Our customers grow two cell populations that share a medium but must not touch. We need a 24-well culture plate with twelve removable porous-floored inserts and a loose lid, supplied sterile for single use.

1. Volume is 200,000 sets a year, at no more than €4 a set before packing and sterilising.
2. Footprint to ANSI/SLAS 1: 127.76 × 85.48 mm, ±0.25 mm. With the lid on, a gripper squeezes the lowest 10 mm of the long sides, within their middle 50 mm, with up to 26 N.
3. An empty set weighs under 75 g.
4. Ten closed sets stack within 250 mm of shelf height.
5. Attached cells grow on the inserts' membranes; suspended cells go in the wells. Pores are 1 µm, with at least 0.3 cm² of free membrane, at most 1.5 mm above the well's floor and never touching it.
6. The fill is 0.1 mL in the insert and 0.6 mL in the well. The levels stay within 1 mm of each other, and liquid passes only through the pores. Wetted insert sides stay 3 mm from the well's wall, so that liquid does not creep up.
7. Each well has at least 1.6 cm² of flat, clear floor for a microscope below, safe from scratches on the bench.
8. Upright pipette tips reach the well's floor with the insert in place: 200 µL (0.9 mm at the end) and 1000 µL (1.3 mm), both widening 0.11 mm per mm.
9. Inserts lift out with forceps, go back without careful aim, and can be parked in any empty well under the closed lid.
10. The lid lets incubator gas in, keeps dust out, stops condensation running from well to well, and seats one way round only.
11. Use is at 4 to 40 °C with culture medium, and the outside is wiped with 70% ethanol. Sterility is 10⁻⁶ on delivery. Nothing may leach into the sample.

The designer's answer:

**From the footprint down to the cup**

The loads are small. An insert weighs under a gram, and the lid only rests in place. The gripper's 26 N is the one real force. The hard part is room: a 1000 µL tip has to stand upright beside a cup that holds 0.3 cm² of membrane, in one of 24 wells on a fixed footprint.

First I decide how the insert is held. Feet on the well's floor would set the membrane's height directly, but they would stand among the suspended cells and in the microscope's view. I hang the insert by a flange on the well's rim instead. The well is 17.2 mm deep and the cup hangs 16.0 mm below the flange. With a 0.025 mm film that leaves just under 1.2 mm to the floor.

The well pitch is squeezed from both sides. At 19.3 mm, two 18.4 mm flanges lie 0.9 mm apart, and still 0.4 mm apart when both inserts have shifted towards each other. A larger pitch would push the outer rows into the baffle near the lid's edge. The flange leaves a 16.6 mm bore, narrowing to 15.7 mm at the floor for draft. Inside that bore hangs a ring 0.6 mm thick and 15 mm across inside.

Now the tip sets the cup. With its end on the floor, a 1000 µL tip is 3.27 mm wide at the flange's top and 2.42 mm wide at the cup's rim, 10.2 mm up. The largest possible cup radius there is 7.5 − 1.64 − 1.21 = 4.65 mm. I make it 4.31 mm, which leaves about 0.17 mm on each side of the tip. With a 0.9 mm wall, the cup's bore at the membrane is 6.5 mm, or 0.33 cm².

An off-centre cup would give the tip more room on one side, but each insert would then have to be set at the right angle. I keep the cup central, on three arms with three windows between them. A turn of 60° at most brings a window to the hand.

The fill volumes fit this layout. In the cup, 0.1 mL stands 3.0 mm deep. In the well, 0.6 mL reaches 2.6 mm above the membrane. The window sills are 9 mm above the membrane, so both levels stay about 6 mm below them.

**Finding the centre, and letting go**

Behind each arm runs a sloping rib, 0.8 mm thick. The cup can enter the mouth some 4 mm off centre, and the ribs steer it in. A 16.1 mm step under the flange then centres it with about 0.25 mm of play a side. Nothing latches. The windows reach out to the ring's inner wall, so forceps can put one tip in a window and the other on the flange's edge.

The inserts ship in rows B and C. Each has an empty well next to it, in row A or D, for parking.

**A lid that breathes**

A gasket would stop the gas, and a filter patch adds a part and a joint. A winding path needs neither. Eight pads, 0.7 mm high, rest on the top edge of the plate's wall. Air goes under the lid's skirt, up a 0.4 mm gap, over the wall between the pads, and down behind it under a baffle that dips 0.5 mm below the wall's top. Small ribs at the pads hold the lid to 0.2 mm of play a side.

A 0.4 mm high ring over each well stops drops running along the ceiling. The rings end 0.4 mm above the level of the flanges. One corner of the plate's upper wall is cut by 6.3 mm, and the lid's corner follows it. Turned round, the lid's cut corner meets a full one with at least 2.5 mm of overlap and rides high.

The stack height adds up as 1.2 mm under the wells, 1.0 floor, 17.2 well, 0.7 flange, 0.8 to the ceiling and 1.2 lid, which is 22.1 mm a set. A rim 0.8 mm high on the lid enters the skirt of the next plate.

**Keeping the plate light and the skirt stiff**

A plate solid between its wells would weigh over 110 g, so the underside is hollow. The wells hang from a 1.1 mm deck, with thin webs between them and fourteen ribs bracing the outer wall. The skirt is 12 mm high and the lid stops at 12.9 mm, so the gripper has its 10 mm. Towards each end of the long sides, nineteen upright grooves, 0.25 mm deep, give fingers a hold without growing the footprint.

The skirt is 1.4 mm thick, or 1.15 mm at a groove. I take it as a free strip 10.9 mm high between two ribs, with fixed ends and the load at its worst point. Grooved all along, with ribs 28 mm apart, it would see 0.148 × 26 × 28 / (10.9 × 1.15² / 6) ≈ 45 MPa. That is close to where polystyrene breaks, and at the deck's 1.1 mm the same sum gives 82 MPa. Even 45 MPa leaves no margin, so the middle 60 mm of each long side has no grooves, and a rib stands halfway along each of the two 28 mm spans there: 0.148 × 26 × 13.6 / (10.9 × 1.4² / 6) ≈ 15 MPa. The ledge along the top carries part of the load, but a grip near the free lower edge strains that edge more, so this needs a test.

**Material and moulds**

The set is used once and arrives sterile, so it never sees an autoclave. Clear medical polystyrene is enough, and polycarbonate's heat resistance would be money spent for nothing. Sterilising is by electron beam. The wells hold suspended cells, so they get no plasma treatment.

All three polystyrene pieces are injection moulded. Thermoforming the plate is tempting, but sheet drawn into these wells stretches to about 3.3 times its area, and the floors would come out thin and uneven.

The plate pulls straight, with 1° on its walls and about 1.5° in the wells. It shrinks onto 24 well pins, so it needs a lot of push: 30 ejectors bear on shallow seats, about 600 mm² in all. I estimate 3 to 10 kN of stripping force, or 5 to 17 MPa on the seats, still to be tested. The sprue sits under the middle of the deck, clear of every well floor, and is drilled off. The lid is gated on a small pip in the middle, between four rings.

The inserts are the high-volume piece, at 2.4 million a year. Each is one moulding. The windows are formed where the two mould halves shut on each other at 3°, so there are no side cores. Eight impressions at 10 s a cycle take about 830 press hours a year.

The membrane is bought: track-etched PET with straight 1 µm pores. Glue would be one more substance in the medium, so I seal ultrasonically. A bead 0.3 mm high on the cup's end melts down to a land 0.7 mm wide and 0.1 mm high, with 0.2 mm outside it for flash. The film is trimmed on the seal at 7.9 mm.

Assembly goes in this order: mould in a clean room, seal and trim the films with the inserts upside down, inspect the seals and leak-test samples, hang twelve inserts from above, close the lid with the cut corners matched, then pack and irradiate.

**Against the brief**

1. Cost: not costed, so €4 a set isn't shown. Moulding, film, sealing, inspection and assembly have to be priced before release. One cheap resin, straight-pull moulds, one-piece inserts and no gasket, filter or plasma step serve it.
2. Footprint: met as drawn; the moulded tolerance is to be tested. Gripping height: met, 12 mm. The 26 N squeeze: about 15 MPa in the skirt by the sum above, to be tested.
3. Mass: met, 68 g.
4. Stack: met, 9 × 22.1 + 22.9 = 222 mm.
5. Membrane: met, 0.33 cm² with 1 µm pores, just under 1.2 mm above the floor. Cell attachment to the plain film: to be tested; if it is poor, the film must be bought surface-treated.
6. Levels: met, 0.4 mm apart. Distance to the wall: met, over 3.4 mm with the insert pushed over. Tightness of the seal: to be tested.
7. Floor: met, 15.1 mm flat inside the corner radius, or 1.8 cm², and 1.2 mm clear of the bench.
8. Tips: met with the insert centred. The 200 µL tip has about 0.37 mm a side, more than the insert's play. The 1000 µL tip has less than the play, so it may nudge the insert over as it goes down. The membrane's area takes that room. If trials show the tip catching, the cup's bore must come down towards 6.2 mm, which still gives 0.30 cm².
9. Handling: met by forceps in any well. Fingers find no hold. Parking under the lid: met as drawn, 0.4 mm below the rings and, in rows A and D, about 0.1 mm from the baffle with all play taken up and the lid twisted; the moulded fit is to be tested.
10. Lid: one-way seating is met. Gas exchange, dust and condensation are to be tested.
11. Temperature: met, 40 °C at most, while PET and polystyrene soften only above about 70 °C. The ethanol wipe, leaching and sterility are to be tested.

Two more points stay open. Well A1 lies 15.63 mm from the left edge and 13.79 mm from the back, so a robot needs this plate's own map. And nothing stops a tip inside the cup from touching the film. A hole would let the two populations mix, so the cup needs a stop, which isn't in the model yet, or the buyer must be asked whether a fixed pipetting depth will do.

design.py (build123d, millimetres) builds the pieces and their assembly, and ends with product, the parts list, where each made piece names the folder of its shop programs. Its other words: bodies: what moves as one, the first standing still; joins: how the copies of a body hold; joints: a tree, each at 0 in the pose drawn; after: joints that move first; loose: taken away before the rest moves; stops: copies that meet at the end of a range; order: each copy with the way it comes from, and how far; show: about six seconds of the product at work; set: formed after fitting; yearly: how many are made in a year; spec: the ratings, loads, sizes and flows of such a product; turn: leaves its place by turning.

FILE: design.py
"""24-well culture plate with twelve hanging inserts and a loose lid."""
from math import radians, sqrt, tan

from build123d import *


WALL, BLEND = 1.1, 0.3
DRAFT, RIB_DRAFT, LIP_DRAFT = 1, 0.5, 5  # degrees: walls, deep ribs, low lips
UP = (Align.CENTER, Align.CENTER, Align.MIN)

# Plate
FOOT_L, FOOT_W, FOOT_R = 127.76, 85.48, 2.5  # ANSI/SLAS 1 (SBS) footprint
SKIRT_T = 1.4
LEDGE_Z, DECK_Z, PLATE_H = 12, 18.4, 20.2
BODY_L, BODY_W, BODY_R, INSIDE_R = 124.2, 82, 1.2, 0.5  # the upper wall at the ledge, which an SBS lid goes over
KEY = 6.3  # the cut corner at well A1
COLUMNS, ROWS, PITCH = 6, 4, 19.3  # the grid is centred on the footprint
MOUTH_D, FLOOR_D, WELL_DEPTH = 16.6, 15.7, 17.2  # floor 1.9 cm2
RIM_Z, RIM_D = 19.4, 18.2
WELL_WALL, FLOOR_T = 0.9, 1
RIB_T, RIB_Z, RIB_GAP = 0.9, 2.5, 5  # free ribs end RIB_GAP short of the line of wells
GRIPS, GRIP_PITCH, GRIP_W, GRIP_DEPTH = 19, 1.15, 0.8, 0.25
GRIP_X = 40.8  # the middle of each group of grooves; the skirt stays plain where a robot grips it
MARK_D, MARK_DEPTH, MARK_X, MARK_Y = 3, 0.1, 57.5, 36.5  # ejector seats on the deck's border
FIELD_MARK_D = 6.5  # a wide seat between every four wells
GATE_D, GATE_H, GATE_DIP = 3, 1, 0.9  # the sprue's root under the middle of the deck, and the cutter's dimple in it
FLOOR_Z = RIM_Z - WELL_DEPTH
UNDER_Z = FLOOR_Z - FLOOR_T
SOFFIT_Z = DECK_Z - WALL

# Lid
LID_PLAY, LID_WALL = 0.4, 1  # an SBS lid, 127 long, which stays within the plate's skirt
CEILING_Z, LID_TOP, LID_H, LID_R = 8, 9.2, 10, 2
STACK_W = 1.2  # a rim with the upper wall's outline, which goes into the skirt of the next plate
RING_D, RING_W, RING_H = 19, 0.6, 0.4
BAFFLE_IN, BAFFLE_W = 1.5, 0.9  # a rib under the ceiling, between the plate's wall and the flanges of parked inserts
BAFFLE_H, BAFFLE_DRAFT = 1.2, 10  # it dips 0.5 behind that wall
PAD_X, PAD_Y, PAD_W, PAD_L = 38, 19, 0.8, 2.5
PAD_H = 0.7  # the vent over the plate's edge
GUIDE, GUIDE_H = 0.2, 4.5
GUIDE_LEAD = 15  # degrees
PIP_D = 1.6  # the gate
PIP_H = 0.2  # its stub stays under the stacking rim
SEAT_Z = PLATE_H - (CEILING_Z - PAD_H)  # the lid's lower edge when it is on

# Insert
INSERT_H, FLANGE_D, FLANGE_T = 16.7, 18.4, 0.7
STEP_D, STEP_H, LEAD_IN = 16.1, 0.8, 0.2  # centres it in the well's mouth
BORE_D, CUP_WALL = 6.5, 0.9  # 0.33 cm2 of free membrane
RING_BORE = 15  # dish and windows end at one wall, which forceps pinch against the flange's edge
NECK_D, NECK_Z, NECK_R = 7.8, 14.4, 1.5
SILL_Z = 9
ARMS = 3
FIN_T, FIN_LAND = 0.8, 0.7  # the land centres it before the step arrives
WINDOW_W, WINDOW_R = 4.6, 0.8  # at the sill
SHUT_OFF = 3  # degrees, where the halves of the mould meet in the windows
BEAD_H = 0.3  # an energy director is moulded on the cup's end
SEAL_W, SEAL_H = 0.7, 0.1  # it melts down to this land above the film; the rest of the wall's end is room for flash
BEAD_W = 2 * SEAL_W * SEAL_H / BEAD_H
FILM_D = BORE_D + 2 * SEAL_W  # trimmed on the seal, so that no loose edge is left
FILM_T = 0.025
HANG = INSERT_H - FLANGE_T  # from the flange's underside to the membrane
INSERT_Z = RIM_Z - HANG  # 1.2 above the well's floor

TURNS = [30, 15, 60, 105, 105, 50, 80, 95, 60, 75, 70, 30]
LID_AT, LID_YAW, LID_PITCH, LID_ROLL = (72.8, 24.4, 12.33), -37, 3.1, -12.25


def lean(height, angle=DRAFT):
    return height * tan(radians(angle))


def well(column, row):
    """The centre of a well; A1 is (0, 0), at the rear left."""
    return (column - (COLUMNS - 1) / 2) * PITCH, ((ROWS - 1) / 2 - row) * PITCH


def keyed(grow, radius):
    """The outline of the upper wall with its cut corner, grown on every side."""
    x, y, cut = BODY_L / 2 + grow, BODY_W / 2 + grow, KEY + grow * (2 - sqrt(2))
    with BuildSketch(mode=Mode.PRIVATE) as outline:
        Polygon((x, y), (cut - x, y), (-x, y - cut), (-x, -y), (x, -y), align=None)
        fillet(outline.vertices(), radius)
    return outline.sketch


def make_plate():
    last_x, first_y = well(COLUMNS - 1, 0)
    with BuildPart() as plate:
        # skirt, upper wall and sunk deck
        with BuildSketch():
            RectangleRounded(FOOT_L, FOOT_W, FOOT_R)
        extrude(amount=LEDGE_Z, taper=DRAFT)
        with BuildSketch(Plane.XY.offset(LEDGE_Z)):
            add(keyed(0, BODY_R))
        extrude(amount=PLATE_H - LEDGE_Z, taper=DRAFT)
        with BuildSketch(Plane.XY.offset(PLATE_H)):
            add(keyed(-WALL, INSIDE_R))
        extrude(amount=DECK_Z - PLATE_H, taper=DRAFT, mode=Mode.SUBTRACT)
        # the hollow underside leaves the wells, their webs and fourteen ribs standing
        with BuildPart(mode=Mode.SUBTRACT):
            with BuildSketch():
                RectangleRounded(FOOT_L - 2 * SKIRT_T, FOOT_W - 2 * SKIRT_T, FOOT_R - SKIRT_T)
            extrude(amount=LEDGE_Z - WALL, taper=DRAFT)
            with BuildSketch(Plane.XY.offset(LEDGE_Z - WALL)):
                add(keyed(-WALL, INSIDE_R))
            extrude(amount=DECK_Z - LEDGE_Z, taper=DRAFT)
            with Locations((0, 0, UNDER_Z)), GridLocations(PITCH, PITCH, COLUMNS, ROWS):
                Cone(FLOOR_D / 2 + WELL_WALL, MOUTH_D / 2 + WELL_WALL, SOFFIT_Z - UNDER_Z, align=UP, mode=Mode.SUBTRACT)
            with BuildSketch(Plane.XY.offset(SOFFIT_Z)):
                with GridLocations(0, PITCH, 1, ROWS):
                    Rectangle(2 * last_x, RIB_T)
                with GridLocations(FOOT_L, 2 * PITCH, 2, 2):
                    Rectangle(FOOT_L - 2 * (last_x + RIB_GAP), RIB_T)
            extrude(amount=RIB_Z - SOFFIT_Z, taper=RIB_DRAFT, mode=Mode.SUBTRACT)
            with BuildSketch(Plane.XY.offset(SOFFIT_Z)):
                with GridLocations(PITCH, 0, COLUMNS, 1):
                    Rectangle(RIB_T, 2 * first_y)
                with GridLocations(3 * PITCH, 0, 2, 1):
                    Rectangle(RIB_T, FOOT_W)
                with GridLocations(3 * PITCH / 4, FOOT_W, 3, 2):  # closer ribs within a gripper's reach
                    Rectangle(RIB_T, FOOT_W - 2 * (first_y + RIB_GAP))
            extrude(amount=RIB_Z - SOFFIT_Z, taper=RIB_DRAFT, mode=Mode.SUBTRACT)
        # raised rims and bores
        with Locations((0, 0, DECK_Z)), GridLocations(PITCH, PITCH, COLUMNS, ROWS):
            Cone(MOUTH_D / 2 + WELL_WALL, RIM_D / 2, RIM_Z - DECK_Z, align=UP)
        with Locations((0, 0, FLOOR_Z)), GridLocations(PITCH, PITCH, COLUMNS, ROWS):
            Cone(FLOOR_D / 2, MOUTH_D / 2, WELL_DEPTH, align=UP, mode=Mode.SUBTRACT)
        undersides, floors, *_, rims = plate.edges().filter_by(lambda edge: edge.is_closed).group_by(Axis.Z)
        fillet(floors + rims, BLEND)
        fillet(undersides, WELL_WALL)
        # grip ridges on the long sides, kept within the footprint
        for side in (1, -1):
            with BuildSketch():
                with Locations((-GRIP_X, side * FOOT_W / 2), (GRIP_X, side * FOOT_W / 2)), GridLocations(GRIP_PITCH, 0, GRIPS, 1):
                    Polygon((GRIP_W / 2, 0), (0, GRIP_DEPTH), (-GRIP_W / 2, 0), (0, -GRIP_DEPTH))
            extrude(amount=PLATE_H, dir=(0, -side * lean(1), 1), mode=Mode.SUBTRACT)
        # ejector seats
        with BuildSketch(Plane.XY.offset(DECK_Z)):
            with GridLocations(2 * MARK_X, 2 * PITCH, 2, 2):
                Circle(MARK_D / 2)
            with Locations((MARK_X, -MARK_Y)):
                Circle(MARK_D / 2)
            with GridLocations(PITCH, 2 * MARK_Y, COLUMNS - 1, 2):
                Circle(MARK_D / 2)
            with GridLocations(PITCH, PITCH, COLUMNS - 1, ROWS - 1):
                Circle(FIELD_MARK_D / 2)
        extrude(amount=-MARK_DEPTH, mode=Mode.SUBTRACT)
        # the root of the sprue
        with BuildSketch(Plane.XZ), Locations((0, SOFFIT_Z)):
            Polygon((0, 0), (0, GATE_DIP - GATE_H), (GATE_D / 2 - lean(GATE_H), -GATE_H), (GATE_D / 2, 0), align=None)
        revolve(axis=Axis.Z)
    return plate.part


def make_lid():
    ceiling = Plane.XY.offset(CEILING_Z)
    grow = LID_PLAY - lean(CEILING_Z)  # where the skirt meets the ceiling
    with BuildPart(mode=Mode.PRIVATE) as ring:
        with BuildSketch(Plane.XZ), Locations((RING_D / 2, CEILING_Z - RING_H / 2)):
            Trapezoid(RING_W, RING_H, 90 - LIP_DRAFT, rotation=180)
        revolve(axis=Axis.Z)
    # each of eight pads rests on the plate's edge; its rib centres the lid, and runs out into the skirt as a lead-in
    with BuildPart(mode=Mode.PRIVATE) as pad:
        with BuildSketch(ceiling):
            Rectangle(2 * GUIDE, PAD_W)
        extrude(amount=-GUIDE_H, taper=DRAFT)
        split(bisect_by=Plane((-GUIDE / 2, 0, CEILING_Z - GUIDE_H), z_dir=(-1, 0, lean(1, GUIDE_LEAD))))
        with BuildSketch(ceiling), Locations((-GUIDE, 0)):
            Rectangle(GUIDE + PAD_L, PAD_W, align=(Align.MIN, Align.CENTER))
        extrude(amount=-PAD_H, taper=DRAFT)
    with BuildPart() as lid:
        with BuildSketch():
            add(keyed(LID_PLAY + LID_WALL, LID_R))
        extrude(amount=LID_TOP, taper=DRAFT)
        fillet(lid.edges().group_by(Axis.Z)[-1], BLEND)
        with BuildSketch():
            add(keyed(LID_PLAY, LID_R - LID_WALL))
        extrude(amount=CEILING_Z, taper=DRAFT, mode=Mode.SUBTRACT)
        fillet(lid.edges(Select.LAST).group_by(Axis.Z)[-1], BLEND)
        # baffle, condensation rings and pads
        with BuildSketch(ceiling):
            add(keyed(-BAFFLE_IN, BODY_R))
        extrude(amount=-BAFFLE_H, taper=BAFFLE_DRAFT)
        with BuildSketch(ceiling.offset(-BAFFLE_H)):
            add(keyed(lean(BAFFLE_H, BAFFLE_DRAFT) - BAFFLE_IN - BAFFLE_W, INSIDE_R))
        extrude(amount=BAFFLE_H, taper=BAFFLE_DRAFT, mode=Mode.SUBTRACT)
        with GridLocations(PITCH, PITCH, COLUMNS, ROWS):
            add(ring.part)
        with Locations(*[Pos(side * (BODY_L / 2 + grow), y) * Rot(Z=90 + 90 * side) for side in (1, -1) for y in (PAD_Y, -PAD_Y)],
                       *[Pos(x, side * (BODY_W / 2 + grow)) * Rot(Z=-90 * side) for side in (1, -1) for x in (PAD_X, -PAD_X)]):
            add(pad.part)
        # stacking rim and gate pip
        with BuildSketch(Plane.XY.offset(LID_TOP)):
            add(keyed(0, BODY_R))
        extrude(amount=LID_H - LID_TOP, taper=LIP_DRAFT)
        with BuildSketch(Plane.XY.offset(LID_H)):
            add(keyed(-STACK_W, INSIDE_R))
        extrude(amount=LID_TOP - LID_H, taper=LIP_DRAFT, mode=Mode.SUBTRACT)
        with BuildSketch(Plane.XY.offset(LID_TOP)):
            Circle(PIP_D / 2)
        extrude(amount=PIP_H, taper=LIP_DRAFT)
    return lid.part


def cup_r(z):
    """The cup's outside, up to the sill; it leaves 3.1 to the ring, so that a 1000 µl tip passes upright."""
    return BORE_D / 2 + CUP_WALL + lean(z)


def ring_r(z):
    """The ring's inside, and the outer wall of the windows."""
    return RING_BORE / 2 - lean(INSERT_H - z, SHUT_OFF)


def insert_room():
    """The room inside an insert: bore, dish and three windows for a pipette tip."""
    with BuildPart(mode=Mode.PRIVATE) as room:
        with BuildSketch(Plane.XZ) as section:
            Polygon((0, 0), (BORE_D / 2, 0), (cup_r(SILL_Z) - CUP_WALL, SILL_Z), (NECK_D / 2, NECK_Z), (ring_r(HANG), HANG),
                    (RING_BORE / 2, INSERT_H), (0, INSERT_H), align=None)
            fillet(section.vertices().sort_by_distance((NECK_D / 2, NECK_Z))[0], NECK_R)
        revolve(axis=Axis.Z)
        with BuildSketch(mode=Mode.PRIVATE) as window:
            with Locations((WINDOW_W / 2, 0)):
                Rectangle(RING_BORE, WINDOW_W, align=(Align.MIN, Align.CENTER))
            Circle(ring_r(SILL_Z), mode=Mode.INTERSECT)
            fillet(window.vertices().group_by(Axis.X)[1], WINDOW_R)
        for arm in range(ARMS):
            with BuildSketch(Plane.XY.offset(SILL_Z)):
                add(window.sketch, rotation=(arm + 0.5) * 360 / ARMS)
            extrude(amount=INSERT_H - SILL_Z, taper=-SHUT_OFF)
    return room.part


def make_insert(sealed=True):
    step_r, step_z = STEP_D / 2 - lean(STEP_H, SHUT_OFF), HANG - STEP_H
    fin_r, fin_z = step_r - lean(STEP_H, SHUT_OFF), step_z - FIN_LAND
    neck = (NECK_D / 2 + CUP_WALL, NECK_Z - FLANGE_T)
    with BuildPart(mode=Mode.PRIVATE) as fin:
        with BuildSketch(Plane.XY.offset(step_z)):
            Rectangle(fin_r, FIN_T, align=(Align.MIN, Align.CENTER))
        extrude(amount=SILL_Z - step_z, taper=DRAFT)
        split(bisect_by=Plane((fin_r, 0, fin_z), z_dir=(SILL_Z - fin_z, 0, fin_r - cup_r(0))))
    with BuildPart() as insert:
        # cup, shoulder, centring step and flange
        with BuildSketch(Plane.XZ) as section:
            Polygon((0, SEAL_H), (cup_r(SEAL_H), SEAL_H), (cup_r(SILL_Z), SILL_Z), neck, (step_r - LEAD_IN, step_z - LEAD_IN),
                    (step_r, step_z), (STEP_D / 2, HANG), (FLANGE_D / 2, HANG), (FLANGE_D / 2 - lean(FLANGE_T), INSERT_H),
                    (0, INSERT_H), align=None)
            fillet(section.vertices().sort_by_distance(neck)[0], NECK_R - CUP_WALL)
            fillet(section.vertices().sort_by_distance((FLANGE_D / 2, INSERT_H))[0], BLEND / 2)
            # the seal's land, or before sealing the bead of the same volume
            with Locations((BORE_D / 2 + SEAL_W / 2, SEAL_H)):
                if sealed:
                    Rectangle(SEAL_W, SEAL_H, align=(Align.CENTER, Align.MAX))
                else:
                    Polygon((-BEAD_W / 2, 0), (0, -BEAD_H), (BEAD_W / 2, 0), align=None)
        revolve(axis=Axis.Z)
        # a sloping fin behind each arm steers it into the well
        with PolarLocations(0, ARMS):
            add(fin.part)
        add(insert_room(), mode=Mode.SUBTRACT)
    return insert.part


def make_membrane():
    with BuildPart() as film:
        with BuildSketch():
            Circle(FILM_D / 2)
        extrude(amount=-FILM_T)
    return film.part


HUNG = [Pos(*well(k % COLUMNS, 1 + k // COLUMNS), INSERT_Z) * Rot(Z=turn) for k, turn in enumerate(TURNS)]
LEANING = Pos(LID_AT) * Rot(Z=LID_YAW) * Rot(Y=LID_PITCH) * Rot(X=LID_ROLL)

if __name__ == "__main__":
    plate, lid, insert, membrane = make_plate(), make_lid(), make_insert(), make_membrane()
    assembly = Compound(children=[
        Location() * plate,  # Plate-1
        *[place * insert for place in HUNG],  # Insert
        *[place * membrane for place in HUNG],  # Membrane
        LEANING * lid,  # Lid-1
    ])

X, Y, START = Vector(1, 0, 0), Vector(0, 1, 0), LEANING.position
SWING_AXIS = (LEANING.x_axis.direction - X).cross(LEANING.y_axis.direction - Y).normalized()
SWING = SWING_AXIS.cross(LEANING.x_axis.direction).get_angle(SWING_AXIS.cross(X))
LEVEL = Vector(0, 0, SWING_AXIS.dot(START) / SWING_AXIS.Z)
SWING_AT = (START + LEVEL) / 2 + SWING_AXIS.cross(LEVEL - START) / (2 * tan(radians(SWING / 2)))
SHUT = SEAT_Z - LEVEL.Z

# Handling
LID_LIFT, INSERT_LIFT = 40, 20
LID_GRIP = (LEANING * Pos(0, lean(CEILING_Z / 2) - BODY_W / 2 - LID_PLAY - LID_WALL, CEILING_Z / 2)).position
INSERT_GRIP = (HUNG[0] * Pos(-FLANGE_D / 2, 0, HANG + FLANGE_T / 2)).position  # forceps on the ring, one tip in a window
TIP_R, TIP_TRAVEL = 5.7, WELL_DEPTH + FLANGE_T  # the middle of a window's free passage; from the flange's top to the floor
WINDOW_AT = (HUNG[0] * Pos(-TIP_R, 0, INSERT_H)).position
PLATE_GRIP = (0, lean(LEDGE_Z / 2) - FOOT_W / 2, LEDGE_Z / 2)
LID_N, INSERT_N, SET_N = 0.18, 0.004, 0.67  # weights, in newtons
SQUEEZE_N = 26  # a plate gripper at its hardest
CUP_REACH = INSERT_H - 1.5  # the tip stops short of the membrane
TURN_NMM = 0.015  # the flange rubbing on the rim
NUMBERS = range(1, len(HUNG) + 1)


def act(name, joint, start, end, grip, at, force):
    """A move of a loose piece on the plate: nothing but weight resists, so the force is even."""
    return {"act": name, "joint": joint, "from": start, "to": end, "grip": grip, "at": at, "hold": "Plate-1",
            "by": [[grip, "Plate-1"]], "curve": [[start, force], [end, force]], "source": "worked"}


product = {
    "name": "24-well plate with 12 hanging culture inserts, 1 µm PET",
    "yearly": 200000,
    "pieces": {
        # the non-treated grade: cells grow on the membranes, and the wells get no plasma treatment
        "Plate": {"folder": "plate", "material": "PS medical", "finish": "clear"},
        "Lid": {"folder": "lid", "material": "PS medical", "finish": "clear"},
        "Insert": {"folder": "insert", "material": "PS medical", "finish": "clear", "set": True},
        "Membrane": {"bought": f"track-etched PET membrane, 1 µm pores, {FILM_D:g} x {FILM_T:g}", "material": "PET", "finish": "white plastic", "grams": 0.002},
    },
    "bodies": {"plate": ["Plate-1"], "lid": ["Lid-1"], **{f"insert {n}": [f"Insert-{n}", f"Membrane-{n}"] for n in NUMBERS}},
    # an ultrasonic seal all round: only the polystyrene bead melts, and it keys into the film's pores
    "joins": [[f"Membrane-{n}", f"Insert-{n}", "weld"] for n in NUMBERS],
    "joints": [
        {"name": "lid", "type": "turn-slide", "on": "plate", "moves": "lid", "at": SWING_AT, "axis": [0, 0, 1], "about": SWING_AXIS,
         "range": {"slide": [SHUT, LID_LIFT], "turn": [0, SWING]}, "after": {"lid.turn": SWING}, "loose": True},
        *[{"name": f"insert {n}", "type": "turn-slide", "on": "plate", "moves": f"insert {n}", "at": place.position, "axis": [0, 0, 1],
           "range": [0, INSERT_LIFT], "after": {"lid.slide": LID_LIFT}, "loose": True} for n, place in zip(NUMBERS, HUNG)],
    ],
    "stops": [{"joint": "lid.slide", "at": SHUT, "between": ["Lid-1", "Plate-1"]},
              *[{"joint": f"insert {n}.slide", "at": 0, "between": [f"Insert-{n}", "Plate-1"]} for n in NUMBERS]],
    "order": [
        *[{"group": f"sealed {n}", "steps": [{"put": [f"Insert-{n}"]}, {"put": [f"Membrane-{n}"], "from": [0, 0, -1], "travel": 5}]} for n in NUMBERS],
        {"put": ["Plate-1"]},
        *[{"put": [f"@sealed {n}"], "from": [0, 0, 1], "travel": INSERT_LIFT} for n in NUMBERS],
        {"put": ["Lid-1"], "from": [0, 0, 1], "travel": LID_LIFT},
    ],
    "show": [
        {"move": {"insert 7.slide": INSERT_LIFT, "insert 2.slide": INSERT_LIFT}, "seconds": 1.3},
        {"move": {"insert 7.slide": 0, "insert 2.slide": 0}, "seconds": 1.3},
        {"move": {"lid.slide": 10}, "seconds": 0.6},
        {"move": {"lid.turn": SWING}, "seconds": 1.4},
        {"move": {"lid.slide": SHUT}, "seconds": 1.3},
    ],
    "spec": {
        "grams": 68,
        "mates": [["Plate-1", "SBS plate"], ["Plate-1", "SBS top"], ["Lid-1", "SBS lid"]],
        "wetted": ["Plate-1", *[f"{piece}-{n}" for piece in ("Insert", "Membrane") for n in NUMBERS]],
        "meets": ["water", "ethanol"],  # culture medium, and a wipe outside
        "range_c": [4, 40],
        "loads": [{"on": "Plate-1", "newtons": SQUEEZE_N, "way": [0, -side, 0], "at": [PITCH / 2, side * FOOT_W / 2, LEDGE_Z / 2]} for side in (1, -1)],
        "acts": [
            {"act": "lift", "mate": "SBS nest", "from": 0, "to": 20, "grip": "Plate-1", "at": PLATE_GRIP,
             "curve": [[0, SET_N], [20, SET_N]], "source": "worked"},
            act("plate lid off", "lid.slide", SHUT, 0, "Lid-1", LID_GRIP, LID_N),
            act("turn a window to the pipette", "insert 1.turn", 0, 60, "Insert-1", INSERT_GRIP, TURN_NMM),
            {"act": "pipette through a window to the well's floor", "mate": "tip 1000", "from": 0, "to": TIP_TRAVEL, "hold": "Plate-1",
             "at": WINDOW_AT, "curve": [[0, 0], [TIP_TRAVEL, 0]], "source": "worked"},
            {"act": "pipette into the cup", "mate": "tip 200", "from": 0, "to": CUP_REACH, "hold": "Plate-1",
             "at": (HUNG[0] * Pos(Z=INSERT_H)).position, "curve": [[0, 0], [CUP_REACH, 0]], "source": "worked"},
            act("lift insert out with forceps", "insert 1.slide", 0, INSERT_LIFT, "Insert-1", INSERT_GRIP, INSERT_N),
            act("hang insert in its well", "insert 1.slide", INSERT_LIFT, 0, "Insert-1", INSERT_GRIP, -INSERT_N),
            act("plate lid on", "lid.slide", 0, SHUT, "Lid-1", LID_GRIP, -LID_N),
        ],
    },
}
